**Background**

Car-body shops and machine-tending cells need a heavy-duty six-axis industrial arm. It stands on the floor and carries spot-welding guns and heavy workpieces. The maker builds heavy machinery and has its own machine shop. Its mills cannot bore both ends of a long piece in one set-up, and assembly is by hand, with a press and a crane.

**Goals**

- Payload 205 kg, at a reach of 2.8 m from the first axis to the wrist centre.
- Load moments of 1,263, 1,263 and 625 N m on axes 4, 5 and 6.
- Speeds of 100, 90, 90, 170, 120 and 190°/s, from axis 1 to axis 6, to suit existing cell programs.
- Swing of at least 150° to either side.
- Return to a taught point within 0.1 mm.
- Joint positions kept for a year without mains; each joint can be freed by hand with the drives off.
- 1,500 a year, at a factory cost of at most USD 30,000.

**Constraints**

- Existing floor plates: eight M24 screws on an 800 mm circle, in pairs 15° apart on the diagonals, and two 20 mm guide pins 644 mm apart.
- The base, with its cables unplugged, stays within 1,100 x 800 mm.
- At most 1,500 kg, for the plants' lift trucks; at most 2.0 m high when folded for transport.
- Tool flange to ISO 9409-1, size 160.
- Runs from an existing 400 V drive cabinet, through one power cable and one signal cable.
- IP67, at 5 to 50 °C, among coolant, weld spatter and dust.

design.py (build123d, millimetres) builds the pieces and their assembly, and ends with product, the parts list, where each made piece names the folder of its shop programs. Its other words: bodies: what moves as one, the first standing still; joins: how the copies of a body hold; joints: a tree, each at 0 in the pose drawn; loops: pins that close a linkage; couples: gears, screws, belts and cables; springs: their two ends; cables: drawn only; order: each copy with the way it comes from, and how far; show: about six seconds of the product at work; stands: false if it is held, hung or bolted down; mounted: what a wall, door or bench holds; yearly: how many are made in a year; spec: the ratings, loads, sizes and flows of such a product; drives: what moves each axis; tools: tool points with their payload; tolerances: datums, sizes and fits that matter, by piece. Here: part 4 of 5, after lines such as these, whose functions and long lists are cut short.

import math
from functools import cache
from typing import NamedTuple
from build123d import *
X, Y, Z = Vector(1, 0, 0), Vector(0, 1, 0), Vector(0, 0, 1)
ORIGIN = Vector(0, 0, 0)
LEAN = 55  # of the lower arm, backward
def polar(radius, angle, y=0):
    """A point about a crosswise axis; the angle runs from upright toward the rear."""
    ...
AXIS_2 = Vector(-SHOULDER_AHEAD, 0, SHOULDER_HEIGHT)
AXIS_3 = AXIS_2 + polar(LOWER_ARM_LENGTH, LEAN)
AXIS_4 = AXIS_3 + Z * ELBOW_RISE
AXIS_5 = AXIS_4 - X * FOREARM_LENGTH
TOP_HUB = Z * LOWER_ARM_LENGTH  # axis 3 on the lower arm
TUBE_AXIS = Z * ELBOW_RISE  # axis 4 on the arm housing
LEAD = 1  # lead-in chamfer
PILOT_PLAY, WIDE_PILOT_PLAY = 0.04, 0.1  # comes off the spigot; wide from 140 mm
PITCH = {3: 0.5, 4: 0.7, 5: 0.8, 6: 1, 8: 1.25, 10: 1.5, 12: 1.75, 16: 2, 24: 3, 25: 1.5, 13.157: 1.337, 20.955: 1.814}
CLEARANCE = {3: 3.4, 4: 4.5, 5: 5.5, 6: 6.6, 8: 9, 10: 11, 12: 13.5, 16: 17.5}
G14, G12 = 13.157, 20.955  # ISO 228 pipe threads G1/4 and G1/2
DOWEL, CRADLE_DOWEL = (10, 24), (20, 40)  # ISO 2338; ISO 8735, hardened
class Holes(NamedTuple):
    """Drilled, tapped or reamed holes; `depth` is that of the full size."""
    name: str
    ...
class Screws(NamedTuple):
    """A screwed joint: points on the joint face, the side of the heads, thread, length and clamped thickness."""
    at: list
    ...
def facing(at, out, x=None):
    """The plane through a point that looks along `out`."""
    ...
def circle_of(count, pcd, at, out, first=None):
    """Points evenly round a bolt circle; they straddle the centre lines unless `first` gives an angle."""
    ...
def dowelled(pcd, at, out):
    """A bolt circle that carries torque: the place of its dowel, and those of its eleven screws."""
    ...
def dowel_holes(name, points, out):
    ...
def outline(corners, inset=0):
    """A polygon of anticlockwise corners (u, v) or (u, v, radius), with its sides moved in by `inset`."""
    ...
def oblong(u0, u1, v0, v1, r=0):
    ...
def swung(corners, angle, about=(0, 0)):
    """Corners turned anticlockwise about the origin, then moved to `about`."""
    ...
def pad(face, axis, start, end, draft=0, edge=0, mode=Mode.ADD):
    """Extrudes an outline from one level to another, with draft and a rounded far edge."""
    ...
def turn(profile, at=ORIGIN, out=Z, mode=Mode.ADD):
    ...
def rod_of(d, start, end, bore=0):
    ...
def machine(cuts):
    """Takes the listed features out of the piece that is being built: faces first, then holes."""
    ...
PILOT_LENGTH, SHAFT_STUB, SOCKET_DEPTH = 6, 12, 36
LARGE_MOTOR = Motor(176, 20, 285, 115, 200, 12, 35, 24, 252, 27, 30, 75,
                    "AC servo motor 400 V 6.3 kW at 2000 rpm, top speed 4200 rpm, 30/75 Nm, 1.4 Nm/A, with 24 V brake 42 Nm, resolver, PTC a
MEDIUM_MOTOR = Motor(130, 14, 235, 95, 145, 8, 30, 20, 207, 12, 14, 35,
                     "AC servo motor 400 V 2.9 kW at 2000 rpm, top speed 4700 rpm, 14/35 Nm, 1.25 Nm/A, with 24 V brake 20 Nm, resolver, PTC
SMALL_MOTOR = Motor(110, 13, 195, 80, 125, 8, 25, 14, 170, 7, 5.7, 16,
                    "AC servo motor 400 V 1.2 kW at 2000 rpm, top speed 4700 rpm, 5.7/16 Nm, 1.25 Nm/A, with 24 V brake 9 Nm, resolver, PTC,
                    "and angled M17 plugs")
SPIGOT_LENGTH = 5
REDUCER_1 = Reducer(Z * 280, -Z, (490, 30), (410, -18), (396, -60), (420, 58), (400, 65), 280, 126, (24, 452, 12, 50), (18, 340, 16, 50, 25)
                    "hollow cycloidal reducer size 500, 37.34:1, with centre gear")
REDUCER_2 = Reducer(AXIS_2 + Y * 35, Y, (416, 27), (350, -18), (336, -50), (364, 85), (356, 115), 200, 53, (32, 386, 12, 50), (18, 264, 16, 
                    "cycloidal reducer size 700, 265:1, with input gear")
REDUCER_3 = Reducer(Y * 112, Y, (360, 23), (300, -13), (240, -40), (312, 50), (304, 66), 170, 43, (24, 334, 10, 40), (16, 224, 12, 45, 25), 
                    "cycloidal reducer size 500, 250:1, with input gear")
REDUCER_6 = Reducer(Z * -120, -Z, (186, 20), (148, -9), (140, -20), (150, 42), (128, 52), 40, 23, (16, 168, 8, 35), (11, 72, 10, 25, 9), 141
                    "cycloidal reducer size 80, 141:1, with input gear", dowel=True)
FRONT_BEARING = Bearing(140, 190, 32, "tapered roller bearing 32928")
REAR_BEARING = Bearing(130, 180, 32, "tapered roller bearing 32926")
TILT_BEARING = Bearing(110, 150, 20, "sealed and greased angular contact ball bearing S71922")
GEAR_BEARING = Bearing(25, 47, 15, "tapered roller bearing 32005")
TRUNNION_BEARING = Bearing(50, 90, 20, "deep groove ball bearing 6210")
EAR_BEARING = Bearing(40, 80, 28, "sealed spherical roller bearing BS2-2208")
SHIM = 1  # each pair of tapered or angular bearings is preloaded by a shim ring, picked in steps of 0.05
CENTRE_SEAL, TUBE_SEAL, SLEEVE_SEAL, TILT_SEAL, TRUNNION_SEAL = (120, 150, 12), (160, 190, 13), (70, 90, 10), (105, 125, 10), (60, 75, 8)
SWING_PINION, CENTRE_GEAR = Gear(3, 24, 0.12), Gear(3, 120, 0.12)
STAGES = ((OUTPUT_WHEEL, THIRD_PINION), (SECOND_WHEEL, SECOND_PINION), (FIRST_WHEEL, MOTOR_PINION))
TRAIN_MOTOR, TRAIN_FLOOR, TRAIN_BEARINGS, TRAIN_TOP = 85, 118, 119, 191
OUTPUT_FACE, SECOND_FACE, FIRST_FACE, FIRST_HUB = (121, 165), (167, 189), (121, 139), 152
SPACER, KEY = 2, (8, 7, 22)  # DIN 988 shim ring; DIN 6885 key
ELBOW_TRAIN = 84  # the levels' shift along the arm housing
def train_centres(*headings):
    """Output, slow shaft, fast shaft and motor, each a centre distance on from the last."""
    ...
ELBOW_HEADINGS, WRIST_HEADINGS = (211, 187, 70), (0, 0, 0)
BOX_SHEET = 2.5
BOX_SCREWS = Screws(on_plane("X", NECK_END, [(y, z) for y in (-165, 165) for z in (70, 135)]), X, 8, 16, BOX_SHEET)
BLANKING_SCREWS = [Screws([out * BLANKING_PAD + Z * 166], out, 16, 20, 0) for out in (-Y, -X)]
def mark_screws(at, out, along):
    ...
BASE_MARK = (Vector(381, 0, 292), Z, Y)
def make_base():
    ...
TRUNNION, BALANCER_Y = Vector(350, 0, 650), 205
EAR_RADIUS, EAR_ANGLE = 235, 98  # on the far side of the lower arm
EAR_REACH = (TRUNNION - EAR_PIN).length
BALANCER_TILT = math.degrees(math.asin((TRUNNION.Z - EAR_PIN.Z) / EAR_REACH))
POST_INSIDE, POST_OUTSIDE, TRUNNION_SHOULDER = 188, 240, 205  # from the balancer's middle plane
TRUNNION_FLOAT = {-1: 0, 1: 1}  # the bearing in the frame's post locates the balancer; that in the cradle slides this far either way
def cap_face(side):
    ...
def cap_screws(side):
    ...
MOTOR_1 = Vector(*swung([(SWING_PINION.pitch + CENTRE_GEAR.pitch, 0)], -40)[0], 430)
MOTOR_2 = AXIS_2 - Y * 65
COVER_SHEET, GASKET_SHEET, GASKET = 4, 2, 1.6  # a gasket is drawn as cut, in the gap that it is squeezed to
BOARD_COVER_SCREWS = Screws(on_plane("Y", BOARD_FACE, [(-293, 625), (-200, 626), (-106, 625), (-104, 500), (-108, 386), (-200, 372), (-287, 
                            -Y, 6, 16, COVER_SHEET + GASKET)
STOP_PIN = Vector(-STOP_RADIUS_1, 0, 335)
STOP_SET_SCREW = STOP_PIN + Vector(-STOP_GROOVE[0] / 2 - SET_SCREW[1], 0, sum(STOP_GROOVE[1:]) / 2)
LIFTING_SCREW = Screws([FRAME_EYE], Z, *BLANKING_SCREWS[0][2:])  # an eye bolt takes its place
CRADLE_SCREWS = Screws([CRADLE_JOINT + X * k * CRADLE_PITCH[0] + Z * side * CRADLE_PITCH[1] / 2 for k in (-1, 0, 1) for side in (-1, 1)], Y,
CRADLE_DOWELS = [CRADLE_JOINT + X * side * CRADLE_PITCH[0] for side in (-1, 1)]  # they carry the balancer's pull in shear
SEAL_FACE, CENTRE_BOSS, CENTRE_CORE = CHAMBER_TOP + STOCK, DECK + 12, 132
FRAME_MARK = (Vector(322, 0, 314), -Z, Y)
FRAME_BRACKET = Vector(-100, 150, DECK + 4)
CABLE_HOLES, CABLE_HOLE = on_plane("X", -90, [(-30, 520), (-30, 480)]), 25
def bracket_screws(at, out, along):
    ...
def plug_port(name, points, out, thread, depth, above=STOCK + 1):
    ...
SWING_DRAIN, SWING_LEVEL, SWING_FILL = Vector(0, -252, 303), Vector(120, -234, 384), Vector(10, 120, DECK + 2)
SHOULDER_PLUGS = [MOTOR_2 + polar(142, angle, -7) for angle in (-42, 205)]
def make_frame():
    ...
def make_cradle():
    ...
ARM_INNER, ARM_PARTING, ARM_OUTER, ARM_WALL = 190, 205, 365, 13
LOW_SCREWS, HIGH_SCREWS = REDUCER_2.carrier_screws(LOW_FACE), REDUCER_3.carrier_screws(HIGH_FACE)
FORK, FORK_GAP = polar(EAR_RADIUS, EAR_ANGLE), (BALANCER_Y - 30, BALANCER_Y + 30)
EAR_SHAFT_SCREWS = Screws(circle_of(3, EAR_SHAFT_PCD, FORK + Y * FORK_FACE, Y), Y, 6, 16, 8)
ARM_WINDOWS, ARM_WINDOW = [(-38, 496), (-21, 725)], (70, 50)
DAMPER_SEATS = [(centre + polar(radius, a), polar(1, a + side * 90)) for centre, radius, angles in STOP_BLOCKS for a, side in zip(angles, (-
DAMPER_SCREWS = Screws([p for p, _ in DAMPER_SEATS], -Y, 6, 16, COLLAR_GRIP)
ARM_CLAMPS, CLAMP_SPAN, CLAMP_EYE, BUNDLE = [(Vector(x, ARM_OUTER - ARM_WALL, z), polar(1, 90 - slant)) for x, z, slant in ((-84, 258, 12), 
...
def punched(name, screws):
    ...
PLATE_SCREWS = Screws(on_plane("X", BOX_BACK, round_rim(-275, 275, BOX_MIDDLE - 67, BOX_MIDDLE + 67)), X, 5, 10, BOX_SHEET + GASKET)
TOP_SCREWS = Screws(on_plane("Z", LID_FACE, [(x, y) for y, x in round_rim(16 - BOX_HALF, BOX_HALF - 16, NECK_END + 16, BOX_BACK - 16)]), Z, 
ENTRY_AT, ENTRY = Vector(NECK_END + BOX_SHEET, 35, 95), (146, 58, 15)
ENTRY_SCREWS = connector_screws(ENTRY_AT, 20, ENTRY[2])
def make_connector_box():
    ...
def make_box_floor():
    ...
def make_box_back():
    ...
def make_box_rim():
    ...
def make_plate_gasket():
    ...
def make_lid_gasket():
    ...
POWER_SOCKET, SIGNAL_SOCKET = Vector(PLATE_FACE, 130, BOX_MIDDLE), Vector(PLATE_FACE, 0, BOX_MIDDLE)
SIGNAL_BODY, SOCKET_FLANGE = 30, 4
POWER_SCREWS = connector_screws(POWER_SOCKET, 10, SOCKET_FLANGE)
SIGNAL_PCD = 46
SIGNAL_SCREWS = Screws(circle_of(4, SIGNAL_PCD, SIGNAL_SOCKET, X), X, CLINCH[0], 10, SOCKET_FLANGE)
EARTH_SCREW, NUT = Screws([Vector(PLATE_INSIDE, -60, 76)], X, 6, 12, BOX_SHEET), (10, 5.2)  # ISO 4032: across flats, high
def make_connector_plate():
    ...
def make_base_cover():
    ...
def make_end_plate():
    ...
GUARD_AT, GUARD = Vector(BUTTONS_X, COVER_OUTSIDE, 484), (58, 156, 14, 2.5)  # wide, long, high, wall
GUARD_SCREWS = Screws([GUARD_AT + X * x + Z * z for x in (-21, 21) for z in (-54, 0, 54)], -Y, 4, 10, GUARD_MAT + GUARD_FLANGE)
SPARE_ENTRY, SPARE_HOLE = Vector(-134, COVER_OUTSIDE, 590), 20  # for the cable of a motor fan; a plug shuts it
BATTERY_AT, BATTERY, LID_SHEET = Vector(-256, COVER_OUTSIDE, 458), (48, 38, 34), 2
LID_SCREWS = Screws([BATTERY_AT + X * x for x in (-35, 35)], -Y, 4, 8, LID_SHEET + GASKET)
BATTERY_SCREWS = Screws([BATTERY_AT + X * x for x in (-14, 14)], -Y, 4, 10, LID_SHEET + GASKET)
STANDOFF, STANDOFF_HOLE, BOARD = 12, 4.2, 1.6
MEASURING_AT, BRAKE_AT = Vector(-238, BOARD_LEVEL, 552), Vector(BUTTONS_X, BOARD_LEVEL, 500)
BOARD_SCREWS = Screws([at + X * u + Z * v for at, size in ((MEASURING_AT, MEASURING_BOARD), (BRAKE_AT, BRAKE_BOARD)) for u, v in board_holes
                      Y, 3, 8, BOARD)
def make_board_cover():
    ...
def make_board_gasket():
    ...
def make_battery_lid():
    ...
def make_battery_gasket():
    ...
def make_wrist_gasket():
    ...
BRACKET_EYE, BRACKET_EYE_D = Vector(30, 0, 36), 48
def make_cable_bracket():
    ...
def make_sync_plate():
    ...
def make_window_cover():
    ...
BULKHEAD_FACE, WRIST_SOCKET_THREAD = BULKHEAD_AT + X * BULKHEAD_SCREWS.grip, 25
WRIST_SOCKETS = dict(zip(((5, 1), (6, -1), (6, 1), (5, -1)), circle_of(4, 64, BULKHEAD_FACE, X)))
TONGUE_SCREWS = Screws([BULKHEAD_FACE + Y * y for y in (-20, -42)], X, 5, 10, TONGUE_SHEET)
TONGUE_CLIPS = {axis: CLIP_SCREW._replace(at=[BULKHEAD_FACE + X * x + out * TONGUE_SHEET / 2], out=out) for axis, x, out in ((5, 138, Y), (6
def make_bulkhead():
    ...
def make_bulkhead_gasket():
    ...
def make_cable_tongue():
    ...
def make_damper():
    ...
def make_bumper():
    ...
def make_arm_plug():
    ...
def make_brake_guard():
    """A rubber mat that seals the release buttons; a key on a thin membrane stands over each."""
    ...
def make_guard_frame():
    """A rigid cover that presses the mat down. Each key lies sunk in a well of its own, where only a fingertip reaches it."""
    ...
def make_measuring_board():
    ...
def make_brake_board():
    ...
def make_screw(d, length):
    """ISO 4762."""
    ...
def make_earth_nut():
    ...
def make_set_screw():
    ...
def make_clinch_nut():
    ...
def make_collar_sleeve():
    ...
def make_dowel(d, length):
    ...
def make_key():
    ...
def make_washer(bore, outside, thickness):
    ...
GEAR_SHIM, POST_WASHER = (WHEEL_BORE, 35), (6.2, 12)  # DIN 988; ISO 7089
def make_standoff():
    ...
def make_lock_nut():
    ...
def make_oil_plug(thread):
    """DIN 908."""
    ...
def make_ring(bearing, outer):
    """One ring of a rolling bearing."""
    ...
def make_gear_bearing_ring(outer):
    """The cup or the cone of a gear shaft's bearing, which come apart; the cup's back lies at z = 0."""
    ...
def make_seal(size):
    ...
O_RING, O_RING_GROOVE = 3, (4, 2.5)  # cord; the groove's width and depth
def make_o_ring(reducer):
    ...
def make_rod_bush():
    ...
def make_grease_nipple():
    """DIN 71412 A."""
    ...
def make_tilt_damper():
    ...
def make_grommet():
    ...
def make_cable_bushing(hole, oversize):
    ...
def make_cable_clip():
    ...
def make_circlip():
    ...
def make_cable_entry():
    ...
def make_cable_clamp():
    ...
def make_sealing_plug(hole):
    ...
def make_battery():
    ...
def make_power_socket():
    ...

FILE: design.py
def make_signal_socket():
    with BuildPart() as socket:
        pad(outline(oblong(-21, 21, -21, 21, 4)), "Z", 0, SOCKET_FLANGE)
        turn(stepped([(SIGNAL_BODY, -20, 0), (33, 0, 24)], [(0, -20, 10), (27, 10, 24)]))
        machine([own_holes("screw holes", SIGNAL_SCREWS, SIGNAL_PCD, SOCKET_FLANGE)])
    return socket.part


COUPLING, SOCKET_BACK, PLUG_END = (23, 1, 8, 18), -26, 70  # the coupling nut's thread: size, pitch, from, to; where the two leads leave


def make_wrist_socket():
    """It is screwed into the bulkhead from inside the wrist."""
    d, _, start, end = COUPLING
    back = -BULKHEAD[1]
    with BuildPart() as socket:
        turn(stepped([(20, SOCKET_BACK, back), (WRIST_SOCKET_THREAD, back, 0), (d, 0, end)], [(0, SOCKET_BACK, start), (d - 5, start, end)]))
        with BuildSketch(Plane.XY.offset(back)):
            RegularPolygon(14.5, 6, major_radius=False)
        extrude(amount=-5)
    return socket.part


def make_wrist_plug():
    d, _, start, end = COUPLING
    return turned(stepped([(d + 4, start, 28), (d + 1, 28, 56), (d - 4, 56, PLUG_END)], [(d, start, end), (0, end, PLUG_END)]))


class MotorInside(NamedTuple):
    """Half the body's width; radii of shaft, air gap and stator; levels of winding, brake, resolver and connection box."""
    half: float
    shaft: float
    gap: int
    stator: int
    winding: tuple
    brake: tuple
    resolver: tuple
    box: int


def inside_of(motor):
    half, level = motor.square / 2 - 2, lambda share: round(share * motor.length)
    return MotorInside(half, motor.socket / 2 + 8, round(0.55 * half), round(0.86 * half), (motor.flange + 14, level(0.56)),
                       (level(0.66), level(0.77)), (level(0.84), level(0.91)), level(0.8))


ANGLED_PLUG, PLUG_SPACING = (22, 68, 64), 36  # the small motor's plugs point toward its flange: size, distance from its axis, length


def motor_gland(motor, side):
    """Where the power (1) and the resolver (-1) cables enter."""
    half = inside_of(motor).half
    return Vector(ANGLED_PLUG[1], side * PLUG_SPACING / 2, motor.leads - ANGLED_PLUG[2]) if motor is SMALL_MOTOR else Vector(half + 2, side * 0.24 * half, motor.leads)


def notched(h, a, b):
    """The eight-sided section of a motor, hollowed at the corners for its screws."""
    return [c for k in range(4) for c in swung([(h, a, 3), (b, a + 3, 3), (a + 3, b, 3), (a, h, 3)], 90 * k)]


def box_plan(motor):
    h = inside_of(motor).half
    return [(min(u, h - 12), v, r) for u, v, r in notched(h - 1, 0.56 * h - 2, 0.76 * h - 2)]


def lid_screws(motor):
    return Screws(circle_of(4, 2 * round(0.8 * inside_of(motor).half), Z * (motor.length - 11), Z), Z, 4, 20, 7)


def make_motor_lid(motor):
    screws = lid_screws(motor)
    with BuildPart() as lid:
        pad(outline(box_plan(motor)), "Z", screws.at[0].Z, screws.heads[0].Z, 0, 2)
        machine([punched("screw holes", screws)])
    return lid.part

def make_motor_case(motor):
    h, shaft, gap, stator, winding, brake, resolver, box = inside_of(motor)
    screws = lid_screws(motor)
    rim, mouth = screws.at[0].Z, round(0.8 * h) - 7
    a, b, half = 0.56 * h, 0.76 * h, motor.square / 2
    with BuildPart() as case:
        pad(outline(oblong(-half, half, -half, half, round(0.38 * half))), "Z", 0, motor.flange)
        turn(stepped([(motor.pilot - PILOT_PLAY, -PILOT_LENGTH, 0), (motor.pilot + 4, 0, 4)], chamfer=LEAD))
        pad(outline(notched(h - 2, a - 1, b - 1)), "Z", motor.flange, box)
        for start, end in ((motor.flange, motor.flange + 16), (brake[0] - 10, box)):  # end shields
            pad(outline(notched(h, a, b)), "Z", start, end)
        with Locations((0, 0, (motor.flange + brake[0] + 6) / 2)), PolarLocations(h - 2, 4):
            with Locations((0, -0.36 * h), (0, 0.36 * h)):
                Box(3, 0.08 * h, brake[0] - motor.flange - 26, mode=Mode.SUBTRACT)
        # connection box with two glands or plugs; under its lid the shaft's rear end lies bare
        pad(outline(box_plan(motor), 2), "Z", box, rim)
        for side in (1, -1):
            entry = motor_gland(motor, side)
            if motor is SMALL_MOTOR:
                d, reach, length = ANGLED_PLUG
                turn(rod_of(d - 4, h - 16 - reach, 0), entry + Z * length, X)
                turn(stepped([(d - 6, 0, 12), (d, 12, 44), (d - 3, 44, 50), (d, 50, length + 11)], chamfer=1.5), entry)
            else:
                turn(rod_of(0.2 * h + 4, -18, 0), entry, X)
        bore = shaft + 0.05
        turn([(0, -10), (bore, -10), (bore, winding[0] - 8), (stator, winding[0] - 8), (stator, winding[1] + 8), (bore, winding[1] + 8),
              (bore, brake[0]), (stator - 6, brake[0]), (stator - 6, brake[1]),
              (bore + 2, brake[1]), (bore + 2, resolver[0]), (gap, resolver[0]), (gap, resolver[1] - 4), (mouth, resolver[1] - 4), (mouth, rim), (0, rim)],
             mode=Mode.SUBTRACT)
        machine([Holes("screw holes", motor.screws(ORIGIN, Z).heads, Z, CLEARANCE[motor.screw], motor.flange + 1, through=True), screws.tapped("lid screws")])
    return case.part


def make_motor_stator(motor):
    inside = inside_of(motor)
    gap, stator, (start, end) = inside.gap, inside.stator, inside.winding
    return turned([(gap + 3, start - 6, 2), (stator - 5, start - 6, 2), (stator - 5, start + 8), (stator, start + 8),
                   (stator, end - 8), (stator - 5, end - 8), (stator - 5, end + 6, 2), (gap + 3, end + 6, 2),
                   (gap + 3, end - 8), (gap, end - 8), (gap, start + 8), (gap + 3, start + 8)])


def make_motor_rotor(motor):
    _, shaft, gap, stator, winding, brake, resolver, _ = inside_of(motor)
    disc = brake[0] + 8
    return turned(stepped([(2 * shaft, -SHAFT_STUB, winding[0] + 8), (2 * gap - 2, winding[0] + 8, winding[1] - 8),
                           (2 * shaft, winding[1] - 8, disc), (2 * stator - 26, disc, disc + 5), (2 * shaft, disc + 5, resolver[1])],
                          [(motor.socket, -SHAFT_STUB, SOCKET_DEPTH - SHAFT_STUB), (0, SOCKET_DEPTH - SHAFT_STUB, resolver[1])]))


def make_motor_brake(motor):
    inside = inside_of(motor)
    shaft, stator, (start, end) = inside.shaft, inside.stator, inside.brake
    return turned(stepped([(2 * stator - 12, start, end)],
                          [(2 * shaft + 6, start, start + 7.7), (2 * stator - 23, start + 7.7, start + 13.3), (2 * shaft + 6, start + 13.3, end)], 0))


def make_motor_resolver(motor):
    inside = inside_of(motor)
    return turned(rod_of(2 * inside.gap, *inside.resolver, 2 * inside.shaft + 1))


def reducer_race(reducer, gap):
    """Where case and carrier part: two main bearings with the cycloid stage between them."""
    (a, start), (b, end) = ((d / 2 - 22 + gap, level) for d, level in (reducer.rear, reducer.body))
    step = (end - start) / 10
    race = lambda r, z: [(r, z - step - gap), (r + 9, z), (r, z + step + gap)]
    return [(a, start), *race(a, start + 2 * step), (a, -gap), *([(b, end - 4 * step - gap)] if b - a > 1 else []), *race(b, end - 2 * step), (b, end)]


REDUCER_DRAIN = plug_port("drain", [Vector(0, REDUCER_1.body[0] / 2 - 1, 44)], Y, G14, 22)  # reducer 1 hangs below the frame's drain


def make_reducer_case(reducer):
    (flange, thick), (pilot, sunk), (rear, back), (body, top) = reducer.flange, reducer.pilot, reducer.rear, reducer.body
    r, (wide, deep), ring = (pilot - WIDE_PILOT_PLAY) / 2, O_RING_GROOVE, sunk / 2
    with BuildPart() as case:
        turn([(rear / 2 - 2, back), (rear / 2, back + 2), (rear / 2, sunk), (r - 1, sunk), (r, sunk + 1), (r, ring - wide / 2),
              (pilot / 2 - deep, ring - wide / 2), (pilot / 2 - deep, ring + wide / 2), (r, ring + wide / 2),
              (r, 0), (flange / 2, 0), (flange / 2, thick - 2), (flange / 2 - 2, thick), (body / 2, thick), (body / 2, top - 1),
              (body / 2 - 1, top), *reducer_race(reducer, 0.05)[::-1]])
        machine([own_holes("screw holes", reducer.case_screws, reducer.case_bolts[1], thick), *(REDUCER_DRAIN if reducer is REDUCER_1 else [])])
    return case.part


def carrier_threads(reducer):
    return reducer.carrier_screws(Z * reducer.carrier[1], Z).tapped("output screws")


def make_reducer_carrier(reducer):
    (d, face), spigot, bore, back = reducer.carrier, (reducer.spigot - (WIDE_PILOT_PLAY if reducer.spigot > 140 else PILOT_PLAY)) / 2, reducer.bore / 2, reducer.rear[1]
    race, tip = reducer_race(reducer, 0), face + SPIGOT_LENGTH
    hub = CENTRE_HUB / 2 + 0.05  # the centre gear's bearing
    hollow = [(bore, tip), (bore, back + 22.05), (hub + 4, back + 22.05), (hub + 4, back + 11.95), (hub, back + 11.95),
              (hub, back)] if reducer is REDUCER_1 else [(0, tip), (0, back + 42), (bore, back + 42), (bore, back)]
    with BuildPart() as carrier:
        turn([*race[:-1], (race[-1][0], race[-1][1] + 1), (d / 2, race[-1][1] + 1), (d / 2, face), (spigot, face), (spigot, tip - 1),
              (spigot - 1, tip), *hollow])
        machine([carrier_threads(reducer), *([dowel_holes("dowel", dowelled(reducer.carrier_bolts[1], Z * face, Z)[0], Z)] if reducer.dowel else [])])
    return carrier.part


CENTRE_HUB, CENTRE_FACE = 150, (345, 375)


def make_centre_gear():
    return hobbed(Toothed(CENTRE_GEAR, CENTRE_FACE, [(CENTRE_HUB + 8, 318, 328), (CENTRE_HUB, 328, CENTRE_FACE[0])], [],
                          [(130, 318, 360), (320, 360, CENTRE_FACE[1])]))


def make_input_gear(motor, reducer, motor_at):
    start = (reducer.at - motor_at).length + reducer.rear[1] + 4
    return turned(stepped([motor_shank(motor, SHAFT_STUB + 2), (motor.socket + 6, SHAFT_STUB + 2, start),
                           (reducer.bore - 2, start, start + 28)]))


# ================================================================ where each copy stands, and the body that it moves with
def frame_at(at, out=Z, x=None):
    return facing(at, out, x).location


WORLD = Location()
LOWER = Location(AXIS_2, (0, LEAN, 0))
ELBOW, WRIST = Location(AXIS_3), Location(AXIS_5)
FOREARM = frame_at(AXIS_4, -X, Y)
BALANCER = Location(TRUNNION + Y * BALANCER_Y, (0, -BALANCER_TILT, 0))
ROD_PLACE, GUIDE = BALANCER * Pos(-EAR_REACH, 0, 0), BALANCER * frame_at(X * SLEEVE_SEAT, X)
ROLL_TRAIN, TILT_TRAIN = ELBOW * frame_at(TUBE_AXIS + X * ELBOW_TRAIN, X), WRIST * frame_at(ORIGIN, Y)
COPIES, SCREW_SIZES = {}, {}


def stand(piece, body, *places):
    """Sets copies of a piece on a body, and gives their names."""
    first = len(COPIES.setdefault(piece, []))
    COPIES[piece] += [(body, place) for place in places]
    return [f"{piece}-{first + k + 1}" for k in range(len(places))]


def point(place, at=ORIGIN):
    return (place * Location(at)).position


def way(place, out=Z):
    return point(place, out) - point(place)


def put(names, out=None, travel=60):
    return {"put": names, "from": list(out), "travel": travel} if out else {"put": names}


def group(name, steps, out, travel):
    return [{"group": name, "steps": steps}, put([f"@{name}"], out, travel)]


def screw_in(body, place, screws):
    piece = f"Screw M{screws.d}x{screws.length}"
    SCREW_SIZES[piece] = (screws.d, screws.length)
    return put(stand(piece, body, *(place * frame_at(p, screws.out) for p in screws.heads)), way(place, screws.out), screws.length + 2)


def screw_in_from_side(body, place, screws):
    """Screws between two flanges: each comes in from the side."""
    step = screw_in(body, place, screws)
    return [{"put": [name], "path": [list(way(place, screws.out) * step["travel"]), list(way(place, Vector(p.X, p.Y, 0)) * 0.6)]}
            for name, p in zip(step["put"], screws.at)]


JOINS = []


def pressed(names, host):
    JOINS.extend([name, host, "press"] for name in names)
    return names


def bearing_at(kind, place, outer, inner):
    """Both rings of a bearing; outer and inner are (body, the copy that the ring is pressed in or on, if it is)."""
    rings = [(stand(f"{kind} bearing {ring} ring", body, place), host) for ring, (body, host) in (("outer", outer), ("inner", inner))]
    return [name for names, host in rings for name in (pressed(names, host) if host else names)]


def seal_in(piece, body, place, host, out, travel=60):
    return put(pressed(stand(piece, body, place), host), out, travel)


def plug_in(thread, body, place, points, out):
    return put(stand("Oil plug G1/2" if thread == G12 else "Oil plug G1/4", body, *(place * frame_at(p, out) for p in points)), way(place, out), 60)


def dowel_in(body, place, points, out, host, piece="Dowel", size=DOWEL, through=0):
    return put(pressed(stand(piece, body, *(place * frame_at(p - out * size[1] / 2, out) for p in points)), host), way(place, out), size[1] + through)


def clinch_in(screws, host):
    """The nuts of a joint, pressed into the far side of a sheet."""
    nuts = stand("Clinch nut", "base", *(frame_at(p - screws.out * BOX_SHEET, -screws.out) for p in screws.at))
    return put(pressed(nuts, host), -screws.out, 6)


def collar_in(screws):
    """The sleeves and screws of the lower arm's rubber blocks."""
    sleeves = stand("Collar sleeve", "lower arm", *(LOWER * frame_at(p, screws.out) for p in screws.at))
    return [put(sleeves, way(LOWER, screws.out), 35), screw_in("lower arm", LOWER, screws)]


def clamp_in(at, along, hub):
    """A cable clamp comes in through the nearer hub's well."""
    clamp = stand("Cable clamp", "lower arm", LOWER * frame_at(at, -Y, along))
    return {"put": clamp, "path": [list(Y * -40), list(way(LOWER, hub + Y * at.Y - at)), list(Y * 160)]}


MOTOR_SIZES = {"Large": LARGE_MOTOR, "Medium": MEDIUM_MOTOR, "Small": SMALL_MOTOR}
MOTORS, LEADS = {}, {1: "power", -1: "signal"}


def fit_motor(axis, size, body, place, pinion, pinion_place=None):
    """A motor on its four screws. Its pinion is pressed in with the lid off and an anvil under the shaft's rear end, so that no bearing takes the force."""
    motor, spins = MOTOR_SIZES[size], f"rotor {axis}"
    fixed = [stand(f"{size} motor {part}", body, place)[0] for part in ("case", "stator", "brake", "resolver")]
    rotor = stand(f"{size} motor rotor", spins, place)
    gear = pressed(stand(pinion, spins, pinion_place or place * Rot(180, 0, 0)), rotor[0])
    MOTORS[axis] = dict(motor=motor, body=body, place=place, stator=fixed[1], rotor=rotor[0], pinion=gear[0])
    lid = [put(stand(f"{size} motor lid", body, place), way(place), 10), screw_in(body, place, lid_screws(motor))]
    return [*group(f"motor {axis}", [put(fixed + rotor), put(gear, -way(place), 45), *lid], way(place), 110), screw_in(body, place, motor.screws(ORIGIN, Z))]


def fit_reducer(axis, reducer, place, case_body, carrier_body, turned_by=0, extra=()):
    at = place * frame_at(reducer.at, reducer.out)
    parts = [*stand(f"Reducer {axis} case", case_body, at), *stand(f"Reducer {axis} carrier", carrier_body, at * Rot(0, 0, turned_by)), *extra]
    ring = stand(f"Reducer {axis} O-ring", case_body, at * Pos(0, 0, reducer.pilot[1] / 2))
    return [*group(f"reducer {axis}", [put(parts), put(ring, -way(at), 70)], way(at), 130), screw_in(case_body, place, reducer.case_screws)]


TRAINS = {}


def fit_train(axis, body, place, headings, case, cover, output_wheel):
    """The two intermediate shafts of a wrist axis. Their cones are pressed on at the bench, and their cups into housing and cover;
    after the output wheel, a fixture lowers both shafts in together, in mesh."""
    angles, places, cups, shafts, out = [0], [], [], [], way(place)
    for (wheel, pinion), heading, centre in zip(STAGES, headings, train_centres(*headings)[1:]):
        angles.append(mesh_angle(wheel, angles[-1], heading, pinion))
        places.append(place * Location((*centre, 0), (0, 0, angles[-1])))
    TRAINS[axis] = dict(places=places, cover_cups=[])
    for speed, k, piece, wheel, side, washer in (("fast", 1, FAST_SHAFT, "First wheel", -1, TRAIN_BEARINGS), ("slow", 0, SLOW_SHAFT, "Second wheel", 1, SECOND_FACE[1])):
        spins, at = f"{speed} shaft {axis}", places[k]
        shaft = stand(f"{speed.capitalize()} shaft", spins, at)
        keys = [put(stand("Key", spins, at * frame_at(seat.at, X, Z)), way(at, X), 10) for seat in piece.cuts]
        gear = pressed(stand(wheel, spins, at), shaft[0])
        TRAINS[axis][speed] = (shaft[0], gear[0])
        low_cup, low_cone = bearing_at("Gear", at * Pos(0, 0, SHAFT_START), (body, case), (spins, shaft[0]))
        high_cup, high_cone = bearing_at("Gear", at * frame_at(Z * SHAFT_END, -Z), (body, cover), (spins, shaft[0]))
        cups.append(put([low_cup], out, 90))
        TRAINS[axis]["cover_cups"].append(high_cup)
        shafts.append({"group": spins, "steps": [
            put(shaft), *keys, put(gear, out * side, 55), put(stand("Gear shim", spins, at * Pos(0, 0, washer)), out * side, 25),
            put([low_cone], -out, 20), put([high_cone], out, 20)]})
    meshed = [put([f"@fast shaft {axis}"]), put([f"@slow shaft {axis}"], (places[0].position - places[1].position).normalized(), 70)]
    return [*cups, *output_wheel, *group(f"shafts {axis}", shafts + meshed, out, 110)]


def fit_gear_cover(axis, cover, body, place, screws, travel):
    steps = [put(stand(cover, body, place)), put(TRAINS[axis]["cover_cups"], -screws.out, 40)]
    return [*group(cover.lower(), steps, screws.out, travel), screw_in(body, place, screws)]


def fit_journal(side, journal):
    """A journal's bearing is pressed on at the bench; the cheek is warmed to take its outer ring."""
    out = Y * side
    seal = seal_in("Tilt seal", "forearm", WRIST * frame_at(out * CHEEK_BOSS, out), "Wrist housing-1", out)
    rings = bearing_at("Tilt", WRIST * frame_at(out * (TILT_BEARINGS - TILT_BEARING.width), out), ("forearm", "Wrist housing-1"), ("tilt housing", f"{journal}-1"))
    shim = [put(stand("Tilt shim", "tilt housing", WRIST * frame_at(out * TILT_BEARINGS, out)), -out, 50)] if side < 0 else []
    dowel = [dowel_in("tilt housing", WRIST, TILT_DOWEL, out, "Tilt housing-1", through=70)] if side > 0 else []
    bench = [put(stand(journal, "tilt housing", WRIST * frame_at(ORIGIN, out))), *shim, put(rings, -out, 50)]
    return [seal, *group(journal.lower(), bench, out, 110), *dowel, screw_in("tilt housing", WRIST, JOURNAL_SCREWS[side])]


def fit_trunnion(side, host):
    out = Y * side
    at = lambda level: frame_at(TRUNNION + Y * BALANCER_Y + out * level, out)
    return [seal_in("Trunnion seal", "frame", at(TRUNNION_SHOULDER - 3 - TRUNNION_FLOAT[side] - TRUNNION_SEAL[2]), host, out),
            put(bearing_at("Trunnion", at(TRUNNION_SHOULDER), ("frame", not TRUNNION_FLOAT[side] and host), ("balancer", "Balancer housing-1")), out, 45)]


def cap_trunnion(side):
    return [put(stand("Trunnion cap", "frame", frame_at(cap_face(side), Y * side)), Y * side, 25), screw_in("frame", WORLD, cap_screws(side))]


def fit_mark(body, place, mark, toward):
    at, out, _ = mark
    return [put(stand("Sync plate", body, place * frame_at(at, out, toward.cross(out))), way(place, out), 10), screw_in(body, place, mark_screws(*mark))]


def fit_bracket(body, place, at, out=Z, along=Y):
    here = place * frame_at(at, out, along)
    bracket = stand("Cable bracket", body, here)
    grommet = stand("Grommet", body, here * frame_at(BRACKET_EYE, X))
    JOINS.append([grommet[0], bracket[0], "snap"])
    return [put(bracket, out, 10), screw_in(body, place, bracket_screws(at, out, along)), put(grommet, along, 15)]


def clip_in(screw, eye):
    """A cable clip of the wrist, with its eye toward one side of its screw."""
    return [put(stand("Cable clip", "forearm", WRIST * frame_at(screw.at[0], screw.out, eye)), screw.out, 10), screw_in("forearm", WRIST, screw)]


def wrist_connectors(part, out, travel):
    return [put(stand(f"Wrist {LEADS[side]} {part}", "forearm", WRIST * frame_at(at, X)), out, travel) for (_, side), at in WRIST_SOCKETS.items()]


def blanking_screw(body, screw):
    return put(stand("Blanking screw", body, frame_at(screw.at[0], screw.out)), screw.out, 40)


JOINS += [[f"{a}-1", f"{b}-1", "weld"] for a in ("Box floor", "Box rim") for b in ("Connector box", "Box back")] + [["Box back-1", "Connector box-1", "weld"]]
JOINS.append(["Ear circlip-1", "Link ear-1", "snap"])
BALANCER_OUT = way(BALANCER, X)
SPRINGS = {"Outer spring": OUTER_SPRING, "Middle spring": MIDDLE_SPRING, "Inner spring": INNER_SPRING}
SWING_HEADING = math.degrees(math.atan2(MOTOR_1.Y, MOTOR_1.X))
ORDER = [
    # base and connector box
    put(stand("Base", "base", WORLD)),
    put(pressed(stand("Protection tube", "base", WORLD), "Base-1"), Z),
    *fit_mark("base", WORLD, BASE_MARK, -X),
    *[blanking_screw("base", screw) for screw in BLANKING_SCREWS],
    *group("connector box", [
        put(stand("Connector box", "base", WORLD)),
        *[put(stand(piece, "base", WORLD), out, 20) for piece, out in (("Box back", X), ("Box floor", -Z), ("Box rim", Z))],
        clinch_in(ENTRY_SCREWS, "Connector box-1")], X, 60),
    screw_in("base", WORLD, BOX_SCREWS),
    put(stand("Cable entry", "base", frame_at(ENTRY_AT, X)), X, 190), screw_in("base", WORLD, ENTRY_SCREWS),
    put(stand("Plate gasket", "base", WORLD), X, 10),
    *group("connector plate", [
        put(stand("Connector plate", "base", WORLD)),
        *[clinch_in(screws, "Connector plate-1") for screws in (POWER_SCREWS, SIGNAL_SCREWS)],
        put(stand("Power socket", "base", frame_at(POWER_SOCKET, X, Z)), X, 30), screw_in("base", WORLD, POWER_SCREWS),
        put(stand("Signal socket", "base", frame_at(SIGNAL_SOCKET, X)), X, 30), screw_in("base", WORLD, SIGNAL_SCREWS),
        screw_in("base", WORLD, EARTH_SCREW), put(stand("Earth nut", "base", frame_at(EARTH_SCREW.at[0], -X)), -X, 15)], X, 60),
    screw_in("base", WORLD, PLATE_SCREWS),
    put(stand("Lid gasket", "base", WORLD), Z, 10), put(stand("Base cover", "base", WORLD), Z, 20), screw_in("base", WORLD, TOP_SCREWS),
    # axis 1
    *group("frame", [
        put(stand("Frame", "frame", WORLD)),
        seal_in("Centre seal", "frame", frame_at(Z * (SEAL_FACE + CENTRE_SEAL[2]), -Z), "Frame-1", -Z, 130),
        *fit_reducer(1, REDUCER_1, WORLD, "frame", "base", extra=stand("Centre gear", "centre gear", WORLD)),
        plug_in(G14, "frame", frame_at(REDUCER_1.at, REDUCER_1.out), REDUCER_DRAIN[1].at, Y),
        blanking_screw("frame", LIFTING_SCREW),
        put(stand("Stop pin", "frame", Location(STOP_PIN)), -Z, 85),
        put(stand("Set screw", "frame", frame_at(STOP_SET_SCREW, -X)), -X, 25),
        *fit_mark("frame", WORLD, FRAME_MARK, X)], Z, 260),
    screw_in("base", WORLD, REDUCER_1.carrier_screws()),
    put(pressed(stand("Cable bushing", "frame", *(frame_at(p, X) for p in CABLE_HOLES)), "Frame-1"), X, 30),
    *fit_motor(1, "Large", "frame", frame_at(MOTOR_1, Z, -X), "Swing pinion",
               Location(MOTOR_1, (0, 0, mesh_angle(CENTRE_GEAR, 0, SWING_HEADING, SWING_PINION))) * Rot(180, 0, 0)),
    plug_in(G12, "frame", WORLD, [SWING_DRAIN, SWING_LEVEL], -Y), plug_in(G12, "frame", WORLD, [SWING_FILL], Z),
    *fit_bracket("frame", WORLD, FRAME_BRACKET),
    # axis 2
    *fit_reducer(2, REDUCER_2, WORLD, "frame", "lower arm", LEAN),
    plug_in(G12, "frame", WORLD, SHOULDER_PLUGS, -Y),
    *fit_motor(2, "Large", "frame", frame_at(MOTOR_2, -Y), "Reducer 2 input gear"),
    # balancer
    *group("balancer", [
        put(stand("Balancer housing", "balancer", BALANCER)),
        *group("guide", [
            put(stand("Guide sleeve", "balancer", GUIDE)),
            seal_in("Rod bush", "balancer", GUIDE * Pos(0, 0, GREASE_ROOM[1] - ROD_BUSH[2]), "Guide sleeve-1", -BALANCER_OUT, 70),
            seal_in("Rod bush", "balancer", GUIDE * Pos(0, 0, GREASE_ROOM[2]), "Guide sleeve-1", BALANCER_OUT, 40),
            seal_in("Rod seal", "balancer", GUIDE * Pos(0, 0, ROD_SEAL_AT - ROD_SEAL[2]), "Guide sleeve-1", -BALANCER_OUT),
            put(stand("Grease nipple", "balancer", GUIDE * frame_at(NIPPLE_AT, -Z)), -BALANCER_OUT, 10)], -BALANCER_OUT, 230),
        screw_in("balancer", BALANCER, SLEEVE_SCREWS),
        # a press holds the springs down until the ear and the end plate are on
        *[put(stand(name, "balancer", BALANCER * frame_at(X * spring.housing, X)), BALANCER_OUT, 540) for name, spring in SPRINGS.items()],
        *group("rod", [
            put(stand("Piston rod", "rod", ROD_PLACE * frame_at(ORIGIN, X))),
            put(stand("Piston", "rod", ROD_PLACE), BALANCER_OUT, 70),
            put(stand("Lock nut", "rod", ROD_PLACE * frame_at(X * PISTON_BACK, X)), BALANCER_OUT, 30)], BALANCER_OUT, 730),
        *group("ear", [
            put(stand("Link ear", "rod", ROD_PLACE)),
            put(bearing_at("Ear", ROD_PLACE * frame_at(Y * -EAR_BEARING.width / 2, Y), ("rod", "Link ear-1"), ("lower arm", "Ear shaft-1")), Y, 40),
            put(stand("Ear circlip", "rod", ROD_PLACE * frame_at(Y * EAR_CIRCLIP_AT, Y)), Y, 15)], -BALANCER_OUT, 45),
        # A jack, bolted to the end cap's threads, pushes the rod's end through the plate's opening and holds the ear out until its shaft is in
        put(stand("End plate", "balancer", BALANCER), BALANCER_OUT, 20), screw_in("balancer", BALANCER, END_SCREWS)], Y, 500),
    *fit_trunnion(-1, "Frame-1"),
    dowel_in("frame", WORLD, CRADLE_DOWELS, Y, "Frame-1", "Cradle dowel", CRADLE_DOWEL),
    put(stand("Cradle", "frame", WORLD), Y, 200), screw_in("frame", WORLD, CRADLE_SCREWS),
    *fit_trunnion(1, "Cradle-1"),
    # each bearing is pressed on against an anvil at the other trunnion's end, so both caps come last
    *cap_trunnion(-1), *cap_trunnion(1),
    # lower arm: it is lowered until the fork takes the ear, then drawn onto the reducer
    {"group": "lower arm", "steps": [
        put(stand("Lower arm", "lower arm", LOWER)),
        put(stand("Damper", "lower arm", *(LOWER * frame_at(p, -Y, ahead) for p, ahead in DAMPER_SEATS)), -Y, 35),
        *collar_in(DAMPER_SCREWS),
        *[clamp_in(*clamp, hub) for clamp, hub in zip(ARM_CLAMPS, (ORIGIN, TOP_HUB))], screw_in("lower arm", LOWER, CLAMP_SCREWS),
        put(pressed(stand("Arm plug", "lower arm", *(LOWER * frame_at(Vector(x, ARM_INNER, z), -Y) for x, z in ARM_WINDOWS)), "Lower arm-1"), -Y, 20),
        put(stand("Bumper", "lower arm", LOWER * frame_at(BUMPER_SCREW.at[0], BUMPER_SCREW.out, BUMPER_SCREW.out.cross(Z))), way(LOWER, BUMPER_SCREW.out), 10),
        *collar_in(BUMPER_SCREW)]},
    {"put": ["@lower arm"], "path": [list(Y * (SPIGOT_LENGTH + 2)), list(polar(-300, EAR_ANGLE + LEAN)), list(Y * 400)]},
    screw_in("lower arm", LOWER, LOW_SCREWS),
    {"put": stand("Ear bush", "lower arm", LOWER * frame_at(FORK, Y)), "path": [list(Y * -45), list(polar(190, 52)), list(Y * 400)]},
    put(pressed(stand("Ear shaft", "lower arm", LOWER * frame_at(FORK, Y)), "Lower arm-1"), Y, 120),
    screw_in("lower arm", LOWER, DRAW_SCREW), screw_in("lower arm", LOWER, EAR_SHAFT_SCREWS),
    put(stand("End cap", "balancer", BALANCER * frame_at(X * (BARREL_REAR + END_PLATE), X)), BALANCER_OUT, 20), screw_in("balancer", BALANCER, END_CAP_SCREWS),

    # arm housing with axes 3 and 4
    *group("upper arm", [
        put(stand("Arm housing", "arm housing", ELBOW)),
        put(bearing_at("Front", ELBOW * frame_at(TUBE_AXIS + X * FRONT_BEARING_AT, X), ("arm housing", "Arm housing-1"), ("forearm", "Tube shaft-1")), -X),
        seal_in("Tube seal", "arm housing", ELBOW * frame_at(TUBE_AXIS + X * NOSE, X), "Arm housing-1", -X),
        put(stand("Tube shaft", "forearm", FOREARM), -X, 440),
        put(bearing_at("Rear", ELBOW * frame_at(TUBE_AXIS + X * REAR_BEARING_AT, X), ("arm housing", "Arm housing-1"), ("forearm", "Tube shaft-1")), X, 100),
        *fit_train(4, "arm housing", ROLL_TRAIN, ELBOW_HEADINGS, "Arm housing-1", "Elbow cover-1", [
            put(stand("Roll shim", "forearm", ROLL_TRAIN * Pos(0, 0, TRAIN_BEARINGS - SHIM)), X, 70),
            dowel_in("forearm", FOREARM, WHEEL_DOWEL, -Z, "Tube shaft-1"),
            put(stand("Roll wheel", "forearm", ROLL_TRAIN), X, 70), screw_in("forearm", FOREARM, WHEEL_SCREWS),
            put(pressed(stand("Cable sleeve", "forearm", ROLL_TRAIN), "Roll wheel-1"), X)]),
        dowel_in("arm housing", ELBOW, ELBOW_DOWELS, X, "Arm housing-1"),
        *fit_gear_cover(4, "Elbow cover", "arm housing", ELBOW, ELBOW_COVER_SCREWS, 130),
        seal_in("Sleeve seal", "arm housing", ELBOW * frame_at(TUBE_AXIS + X * SLEEVE_FACE, -X), "Elbow cover-1", X),
        plug_in(G12, "arm housing", ELBOW, ELBOW_COVER_PLUGS, X),
        *fit_motor(4, "Medium", "arm housing", ELBOW * frame_at(MOTOR_4, -X, -Y), "Motor pinion", TRAINS[4]["places"][2] * Pos(0, 0, TRAIN_MOTOR)),
        *fit_reducer(3, REDUCER_3, ELBOW, "arm housing", "lower arm", LEAN),
        plug_in(G14, "arm housing", ELBOW, ELBOW_PLUGS, -Y),
        *fit_motor(3, "Large", "arm housing", ELBOW * frame_at(MOTOR_3, -Y, -X), "Reducer 3 input gear"),
        *fit_mark("arm housing", ELBOW, ELBOW_MARK, -X),
        *fit_bracket("arm housing", ELBOW, ELBOW_BRACKET), *fit_bracket("arm housing", ELBOW, CASE_BRACKET, -Z, X),
        *[step for screws in WINDOW_SCREWS for step in (
            put(stand("Window cover", "forearm", FOREARM * frame_at(screws.out * WINDOW_FLAT + Z * WINDOW_AT, screws.out, Z)), way(FOREARM, screws.out), 20),
            screw_in("forearm", FOREARM, screws))]], -Y, 300),
    screw_in("lower arm", LOWER, HIGH_SCREWS),
    # wrist with axes 5 and 6
    *group("wrist", [
        put(stand("Wrist housing", "forearm", WRIST)),
        seal_in("Core plug", "forearm", WRIST * frame_at(X * THROAT, -X), "Wrist housing-1", -X, 420),
        *group("tilt housing", [
            put(stand("Tilt housing", "tilt housing", WRIST)),
            *fit_reducer(6, REDUCER_6, WRIST, "tilt housing", "turning disc"),
            *[plug_in(G14, "tilt housing", WRIST, [at], out) for at, out in TILT_PLUGS],
            *[put(stand("Tilt damper", "tilt housing", WRIST * frame_at(stud.at[0], stud.out)), stud.out, 40) for stud in TILT_DAMPER_STUDS],
            dowel_in("turning disc", WRIST, DISC_DOWEL, -Z, "Reducer 6 carrier-1"),
            put(stand("Turning disc", "turning disc", WRIST * frame_at(REDUCER_6.output, -Z)), -Z, 20), screw_in("turning disc", WRIST, DISC_SCREWS),
            *fit_motor(6, "Small", "tilt housing", WRIST * frame_at(MOTOR_6, Z, -Y), "Reducer 6 input gear")], -X, 280),
        *fit_journal(-1, "Cable journal"),
        seal_in("Journal bushing", "tilt housing", WRIST * frame_at(Y * -JOURNAL_END, -Y), "Cable journal-1", -Y, 30),
        *fit_train(5, "forearm", TILT_TRAIN, WRIST_HEADINGS, "Wrist housing-1", "Wrist gear cover-1", fit_journal(1, "Tilt wheel")),
        dowel_in("forearm", WRIST, WRIST_DOWELS, Y, "Wrist housing-1"),
        *fit_gear_cover(5, "Wrist gear cover", "forearm", WRIST, WRIST_COVER_SCREWS, 30),
        plug_in(G14, "forearm", WRIST, WRIST_COVER_PLUGS, Y),
        *fit_motor(5, "Medium", "forearm", WRIST * frame_at(MOTOR_5, -Y), "Motor pinion", TRAINS[5]["places"][2] * Pos(0, 0, TRAIN_MOTOR)),
        put(stand("Bulkhead gasket", "forearm", WRIST), X, 30),
        *group("bulkhead", [
            put(stand("Bulkhead", "forearm", WRIST)), *wrist_connectors("socket", -X, 30),
            put(stand("Cable tongue", "forearm", WRIST), X, 25), screw_in("forearm", WRIST, TONGUE_SCREWS)], X, 50),
        screw_in("forearm", WRIST, BULKHEAD_SCREWS),
        *clip_in(CLIP_SCREW, -Z),
        put(stand("Wrist gasket", "forearm", WRIST) + stand("Post washer", "forearm", *(WRIST * frame_at(p, -Y) for p in CABLE_POSTS.at)), -Y, 10),
        put(stand("Cable cover", "forearm", WRIST), -Y, 20), screw_in("forearm", WRIST, CABLE_COVER_SCREWS), screw_in("forearm", WRIST, CABLE_POSTS),
        # the harness is drawn through tube and extender with its plugs on, and its slack goes back into the loop behind the gear case
        *wrist_connectors("plug", X, 20), *[step for screw in TONGUE_CLIPS.values() for step in clip_in(screw, X.cross(screw.out))],
        dowel_in("forearm", FOREARM, WRIST_DOWEL, -Z, "Wrist housing-1"),
        put(stand("Extender", "forearm", FOREARM), X, 170), *screw_in_from_side("forearm", FOREARM, WRIST_SCREWS),
        dowel_in("forearm", FOREARM, TUBE_DOWEL, -Z, "Extender-1")], -X, 40),
    *screw_in_from_side("forearm", FOREARM, TUBE_SCREWS),
    # boards
    put(stand("Board gasket", "frame", WORLD), -Y, 10),
    *group("board cover", [
        put(stand("Board cover", "frame", WORLD)),
        put(pressed(stand("Standoff", "frame", *(frame_at(p - Y * STANDOFF, Y) for p in BOARD_SCREWS.at)), "Board cover-1"), -Y, 15),
        put(stand("Measuring board", "frame", frame_at(MEASURING_AT, Y)) + stand("Brake board", "frame", frame_at(BRAKE_AT + Y * BOARD, -Y)), Y, 10),
        screw_in("frame", WORLD, BOARD_SCREWS)], -Y, 60),
    screw_in("frame", WORLD, BOARD_COVER_SCREWS),
    seal_in("Cover plug", "frame", frame_at(SPARE_ENTRY, -Y), "Board cover-1", -Y, 15),
    put(stand("Brake guard", "frame", frame_at(GUARD_AT, -Y)), -Y, 10),
    put(stand("Guard frame", "frame", frame_at(GUARD_AT, -Y)), -Y, 15), screw_in("frame", WORLD, GUARD_SCREWS),
    *group("battery", [put(stand("Battery lid", "frame", WORLD)), put(stand("Battery gasket", "frame", WORLD), Y, 10),
                       put(stand("Battery", "frame", frame_at(BATTERY_AT, -Y)), Y, 10),
                       screw_in("frame", WORLD, BATTERY_SCREWS)], -Y, 45),
    screw_in("frame", WORLD, LID_SCREWS),
]


def placed(piece, shape):
    return [place * shape for _, place in COPIES[piece]]


def placed_screws(d, length):
    return placed(f"Screw M{d}x{length}", make_screw(d, length))


if __name__ == "__main__":
    assembly = Compound(children=[
        *placed("Base", make_base()),  # Base
        *placed("Protection tube", make_protection_tube()),  # Protection tube
        *placed("Sync plate", make_sync_plate()),  # Sync plate
        *placed("Blanking screw", make_screw(BLANKING_SCREWS[0].d, BLANKING_SCREWS[0].length)),  # Blanking screw
        *placed("Connector box", make_connector_box()),  # Connector box
        *placed("Box floor", make_box_floor()),  # Box floor
        *placed("Box back", make_box_back()),  # Box back
        *placed("Box rim", make_box_rim()),  # Box rim
        *placed("Clinch nut", make_clinch_nut()),  # Clinch nut
        *placed("Plate gasket", make_plate_gasket()),  # Plate gasket
        *placed("Lid gasket", make_lid_gasket()),  # Lid gasket
        *placed("Cable entry", make_cable_entry()),  # Cable entry
        *placed("Connector plate", make_connector_plate()),  # Connector plate
        *placed("Power socket", make_power_socket()),  # Power socket
        *placed("Signal socket", make_signal_socket()),  # Signal socket
        *placed("Earth nut", make_earth_nut()),  # Earth nut
        *placed("Base cover", make_base_cover()),  # Base cover
        *placed("Frame", make_frame()),  # Frame
        *placed("Centre seal", make_seal(CENTRE_SEAL)),  # Centre seal
        *placed("Centre gear", make_centre_gear()),  # Centre gear
        *placed("Reducer 1 case", make_reducer_case(REDUCER_1)),  # Reducer 1 case
        *placed("Reducer 1 carrier", make_reducer_carrier(REDUCER_1)),  # Reducer 1 carrier
        *placed("Reducer 1 O-ring", make_o_ring(REDUCER_1)),  # Reducer 1 O-ring
        *placed("Stop pin", make_stop_pin()),  # Stop pin
        *placed("Set screw", make_set_screw()),  # Set screw
        *placed("Cable bushing", make_cable_bushing(CABLE_HOLE, 1.2)),  # Cable bushing
        *placed("Large motor case", make_motor_case(LARGE_MOTOR)),  # Large motor case
        *placed("Large motor lid", make_motor_lid(LARGE_MOTOR)),  # Large motor lid
        *placed("Large motor stator", make_motor_stator(LARGE_MOTOR)),  # Large motor stator
        *placed("Large motor brake", make_motor_brake(LARGE_MOTOR)),  # Large motor brake
        *placed("Large motor resolver", make_motor_resolver(LARGE_MOTOR)),  # Large motor resolver
        *placed("Large motor rotor", make_motor_rotor(LARGE_MOTOR)),  # Large motor rotor
        *placed("Swing pinion", make_swing_pinion()),  # Swing pinion
        *placed("Oil plug G1/2", make_oil_plug(G12)),  # Oil plug G1/2
        *placed("Cable bracket", make_cable_bracket()),  # Cable bracket
        *placed("Grommet", make_grommet()),  # Grommet
        *placed("Reducer 2 case", make_reducer_case(REDUCER_2)),  # Reducer 2 case
        *placed("Reducer 2 carrier", make_reducer_carrier(REDUCER_2)),  # Reducer 2 carrier
        *placed("Reducer 2 O-ring", make_o_ring(REDUCER_2)),  # Reducer 2 O-ring
        *placed("Reducer 2 input gear", make_input_gear(LARGE_MOTOR, REDUCER_2, MOTOR_2)),  # Reducer 2 input gear
        *placed("Balancer housing", make_balancer_housing()),  # Balancer housing
        *placed("Guide sleeve", make_guide_sleeve()),  # Guide sleeve
        *placed("Rod bush", make_rod_bush()),  # Rod bush
        *placed("Rod seal", make_seal(ROD_SEAL)),  # Rod seal
        *placed("Grease nipple", make_grease_nipple()),  # Grease nipple
        *placed("Outer spring", make_outer_spring()),  # Outer spring
        *placed("Middle spring", make_middle_spring()),  # Middle spring
        *placed("Inner spring", make_inner_spring()),  # Inner spring
        *placed("Piston rod", make_piston_rod()),  # Piston rod
        *placed("Piston", make_piston()),  # Piston
        *placed("Lock nut", make_lock_nut()),  # Lock nut
        *placed("Link ear", make_link_ear()),  # Link ear
        *placed("Ear bearing outer ring", make_ring(EAR_BEARING, outer=True)),  # Ear bearing outer ring
        *placed("Ear bearing inner ring", make_ring(EAR_BEARING, outer=False)),  # Ear bearing inner ring
        *placed("Ear circlip", make_circlip()),  # Ear circlip
        *placed("End plate", make_end_plate()),  # End plate
        *placed("End cap", make_end_cap()),  # End cap
        *placed("Trunnion seal", make_seal(TRUNNION_SEAL)),  # Trunnion seal
        *placed("Trunnion bearing outer ring", make_ring(TRUNNION_BEARING, outer=True)),  # Trunnion bearing outer ring
        *placed("Trunnion bearing inner ring", make_ring(TRUNNION_BEARING, outer=False)),  # Trunnion bearing inner ring
        *placed("Trunnion cap", make_trunnion_cap()),  # Trunnion cap
        *placed("Cradle dowel", make_dowel(*CRADLE_DOWEL)),  # Cradle dowel
        *placed("Dowel", make_dowel(*DOWEL)),  # Dowel
        *placed("Cradle", make_cradle()),  # Cradle
        *placed("Lower arm", make_lower_arm()),  # Lower arm
        *placed("Damper", make_damper()),  # Damper
        *placed("Collar sleeve", make_collar_sleeve()),  # Collar sleeve
        *placed("Cable clamp", make_cable_clamp()),  # Cable clamp
        *placed("Arm plug", make_arm_plug()),  # Arm plug
        *placed("Bumper", make_bumper()),  # Bumper
        *placed("Ear shaft", make_ear_shaft()),  # Ear shaft
        *placed("Ear bush", make_ear_bush()),  # Ear bush
        *placed("Arm housing", make_arm_housing()),  # Arm housing
        *placed("Front bearing outer ring", make_ring(FRONT_BEARING, outer=True)),  # Front bearing outer ring
        *placed("Front bearing inner ring", make_ring(FRONT_BEARING, outer=False)),  # Front bearing inner ring
        *placed("Tube seal", make_seal(TUBE_SEAL)),  # Tube seal
        *placed("Tube shaft", make_tube_shaft()),  # Tube shaft
        *placed("Rear bearing outer ring", make_ring(REAR_BEARING, outer=True)),  # Rear bearing outer ring
        *placed("Rear bearing inner ring", make_ring(REAR_BEARING, outer=False)),  # Rear bearing inner ring
        *placed("Roll shim", make_washer(*ROLL_SHIM, SHIM)),  # Roll shim
        *placed("Roll wheel", make_roll_wheel()),  # Roll wheel
        *placed("Cable sleeve", make_cable_sleeve()),  # Cable sleeve
        *placed("Fast shaft", make_fast_shaft()),  # Fast shaft
        *placed("Key", make_key()),  # Key
        *placed("First wheel", make_first_wheel()),  # First wheel
        *placed("Gear bearing outer ring", make_gear_bearing_ring(outer=True)),  # Gear bearing outer ring
        *placed("Gear bearing inner ring", make_gear_bearing_ring(outer=False)),  # Gear bearing inner ring
        *placed("Gear shim", make_washer(*GEAR_SHIM, SPACER)),  # Gear shim
        *placed("Slow shaft", make_slow_shaft()),  # Slow shaft
        *placed("Second wheel", make_second_wheel()),  # Second wheel
        *placed("Elbow cover", make_elbow_cover()),  # Elbow cover
        *placed("Sleeve seal", make_seal(SLEEVE_SEAL)),  # Sleeve seal
        *placed("Medium motor case", make_motor_case(MEDIUM_MOTOR)),  # Medium motor case
        *placed("Medium motor lid", make_motor_lid(MEDIUM_MOTOR)),  # Medium motor lid
        *placed("Medium motor stator", make_motor_stator(MEDIUM_MOTOR)),  # Medium motor stator
        *placed("Medium motor brake", make_motor_brake(MEDIUM_MOTOR)),  # Medium motor brake
        *placed("Medium motor resolver", make_motor_resolver(MEDIUM_MOTOR)),  # Medium motor resolver
        *placed("Medium motor rotor", make_motor_rotor(MEDIUM_MOTOR)),  # Medium motor rotor
        *placed("Motor pinion", make_motor_pinion()),  # Motor pinion
        *placed("Reducer 3 case", make_reducer_case(REDUCER_3)),  # Reducer 3 case
        *placed("Reducer 3 carrier", make_reducer_carrier(REDUCER_3)),  # Reducer 3 carrier
        *placed("Reducer 3 O-ring", make_o_ring(REDUCER_3)),  # Reducer 3 O-ring
        *placed("Oil plug G1/4", make_oil_plug(G14)),  # Oil plug G1/4
        *placed("Reducer 3 input gear", make_input_gear(LARGE_MOTOR, REDUCER_3, MOTOR_3)),  # Reducer 3 input gear
        *placed("Window cover", make_window_cover()),  # Window cover
        *placed("Wrist housing", make_wrist_housing()),  # Wrist housing
        *placed("Core plug", make_sealing_plug(CORE_HOLE)),  # Core plug
        *placed("Tilt housing", make_tilt_housing()),  # Tilt housing
        *placed("Reducer 6 case", make_reducer_case(REDUCER_6)),  # Reducer 6 case
        *placed("Reducer 6 carrier", make_reducer_carrier(REDUCER_6)),  # Reducer 6 carrier
        *placed("Reducer 6 O-ring", make_o_ring(REDUCER_6)),  # Reducer 6 O-ring
        *placed("Tilt damper", make_tilt_damper()),  # Tilt damper
        *placed("Turning disc", make_turning_disc()),  # Turning disc
        *placed("Small motor case", make_motor_case(SMALL_MOTOR)),  # Small motor case
        *placed("Small motor lid", make_motor_lid(SMALL_MOTOR)),  # Small motor lid
        *placed("Small motor stator", make_motor_stator(SMALL_MOTOR)),  # Small motor stator
        *placed("Small motor brake", make_motor_brake(SMALL_MOTOR)),  # Small motor brake
        *placed("Small motor resolver", make_motor_resolver(SMALL_MOTOR)),  # Small motor resolver
        *placed("Small motor rotor", make_motor_rotor(SMALL_MOTOR)),  # Small motor rotor
        *placed("Reducer 6 input gear", make_input_gear(SMALL_MOTOR, REDUCER_6, MOTOR_6)),  # Reducer 6 input gear
        *placed("Tilt seal", make_seal(TILT_SEAL)),  # Tilt seal
        *placed("Tilt bearing outer ring", make_ring(TILT_BEARING, outer=True)),  # Tilt bearing outer ring
        *placed("Tilt bearing inner ring", make_ring(TILT_BEARING, outer=False)),  # Tilt bearing inner ring
        *placed("Tilt shim", make_washer(*TILT_SHIM, SHIM)),  # Tilt shim
        *placed("Cable journal", make_cable_journal()),  # Cable journal
        *placed("Journal bushing", make_cable_bushing(JOURNAL_BORE, 3.6)),  # Journal bushing
        *placed("Tilt wheel", make_tilt_wheel()),  # Tilt wheel
        *placed("Wrist gear cover", make_wrist_gear_cover()),  # Wrist gear cover
        *placed("Bulkhead gasket", make_bulkhead_gasket()),  # Bulkhead gasket
        *placed("Bulkhead", make_bulkhead()),  # Bulkhead
        *placed("Wrist power socket", make_wrist_socket()),  # Wrist power socket
        *placed("Wrist signal socket", make_wrist_socket()),  # Wrist signal socket
        *placed("Wrist power plug", make_wrist_plug()),  # Wrist power plug
        *placed("Wrist signal plug", make_wrist_plug()),  # Wrist signal plug
        *placed("Cable tongue", make_cable_tongue()),  # Cable tongue
        *placed("Cable clip", make_cable_clip()),  # Cable clip
        *placed("Wrist gasket", make_wrist_gasket()),  # Wrist gasket
        *placed("Post washer", make_washer(*POST_WASHER, GASKET)),  # Post washer
        *placed("Cable cover", make_cable_cover()),  # Cable cover
        *placed("Extender", make_extender()),  # Extender
        *placed("Board gasket", make_board_gasket()),  # Board gasket
        *placed("Board cover", make_board_cover()),  # Board cover
        *placed("Standoff", make_standoff()),  # Standoff
        *placed("Measuring board", make_measuring_board()),  # Measuring board
        *placed("Brake board", make_brake_board()),  # Brake board
        *placed("Cover plug", make_sealing_plug(SPARE_HOLE)),  # Cover plug
        *placed("Brake guard", make_brake_guard()),  # Brake guard
        *placed("Guard frame", make_guard_frame()),  # Guard frame
        *placed("Battery gasket", make_battery_gasket()),  # Battery gasket
        *placed("Battery lid", make_battery_lid()),  # Battery lid
        *placed("Battery", make_battery()),  # Battery
        *placed_screws(3, 8),  # Screw M3x8
        *placed_screws(4, 8),  # Screw M4x8
        *placed_screws(4, 10),  # Screw M4x10
        *placed_screws(4, 20),  # Screw M4x20
        *placed_screws(5, 10),  # Screw M5x10
        *placed_screws(5, 12),  # Screw M5x12
        *placed_screws(5, 16),  # Screw M5x16
        *placed_screws(5, 20),  # Screw M5x20
        *placed_screws(6, 12),  # Screw M6x12
        *placed_screws(6, 16),  # Screw M6x16
        *placed_screws(6, 30),  # Screw M6x30
        *placed_screws(6, 40),  # Screw M6x40
        *placed_screws(8, 16),  # Screw M8x16
        *placed_screws(8, 25),  # Screw M8x25
        *placed_screws(8, 30),  # Screw M8x30
        *placed_screws(8, 35),  # Screw M8x35
        *placed_screws(8, 80),  # Screw M8x80
        *placed_screws(10, 25),  # Screw M10x25
        *placed_screws(10, 40),  # Screw M10x40
        *placed_screws(12, 30),  # Screw M12x30
        *placed_screws(12, 35),  # Screw M12x35
        *placed_screws(12, 40),  # Screw M12x40
        *placed_screws(12, 45),  # Screw M12x45
        *placed_screws(12, 50),  # Screw M12x50
        *placed_screws(12, 60),  # Screw M12x60
        *placed_screws(12, 120),  # Screw M12x120
        *placed_screws(16, 50),  # Screw M16x50
        *placed_screws(16, 55),  # Screw M16x55
        *placed_screws(16, 80),  # Screw M16x80
    ])


# ================================================================ product
PAINT, BLACK = "#dfe1e4 paint", "#1b1b1d plastic"
IRON, LIGHT_ALLOY, GEAR_STEEL = "ductile iron", "aluminium A356", "case-hardening steel 16MnCr5"


def made(material, finish, *names, **more):
    return {name: {"folder": name.lower().replace(" ", "_"), "material": material, "finish": finish, **more} for name in names}


def thread(male, d, pitch, start, end):
    return {"male": male, "d": d, "pitch": pitch, "from": list(start), "to": list(end)}


def threads_of(holes):
    return [thread(False, holes.d, PITCH[holes.d], p, p - holes.out * holes.depth) for p in holes.at]


BEARINGS = {"Front": FRONT_BEARING, "Rear": REAR_BEARING, "Tilt": TILT_BEARING, "Gear": GEAR_BEARING, "Trunnion": TRUNNION_BEARING, "Ear": EAR_BEARING}
SEALS = {"Centre seal": CENTRE_SEAL, "Tube seal": TUBE_SEAL, "Sleeve seal": SLEEVE_SEAL, "Tilt seal": TILT_SEAL, "Trunnion seal": TRUNNION_SEAL}
REDUCERS = {1: REDUCER_1, 2: REDUCER_2, 3: REDUCER_3, 6: REDUCER_6}
MOTOR_PARTS = {"case": (0.34, PAINT), "stator": (0.34, "copper"), "rotor": (0.18, "steel"), "brake": (0.1, "blackened steel"),
               "resolver": (0.02, "brass")}  # share of the mass, finish
PIECES = {
    **made(IRON, PAINT, "Base", "Frame", "Cradle", "Lower arm", "Arm housing", "Tube shaft", "Extender", "Wrist housing",
           "Tilt housing", "Balancer housing", "Link ear"),
    **made(IRON, "cast iron", "Piston"),
    **made(LIGHT_ALLOY, PAINT, "Elbow cover", "Wrist gear cover", "Cable cover"),
    **made(GEAR_STEEL, "steel", "Swing pinion", "Motor pinion", "Fast shaft", "Slow shaft", "First wheel", "Second wheel", "Roll wheel", "Tilt wheel"),
    **made("alloy steel 42CrMo4", "chrome", "Piston rod", threads=[thread(True, d, pitch, Z * a, Z * b) for d, pitch, a, b in ROD_THREADS]),
    **made("alloy steel 42CrMo4", "blackened steel", "Turning disc"),
    **made("alloy steel 42CrMo4", PAINT, "Ear shaft"),
    **made("structural steel S355", PAINT, "Stop pin"),
    **made("steel C45", "steel", "Cable journal", "Protection tube", "Cable sleeve"),
    **made("cast iron", PAINT, "Guide sleeve"),
    **made("aluminium 6061-T6", PAINT, "End cap", "Trunnion cap"),
    **made("spring steel", "blackened steel", *SPRINGS),
    **made("structural steel S355", PAINT, "End plate"),
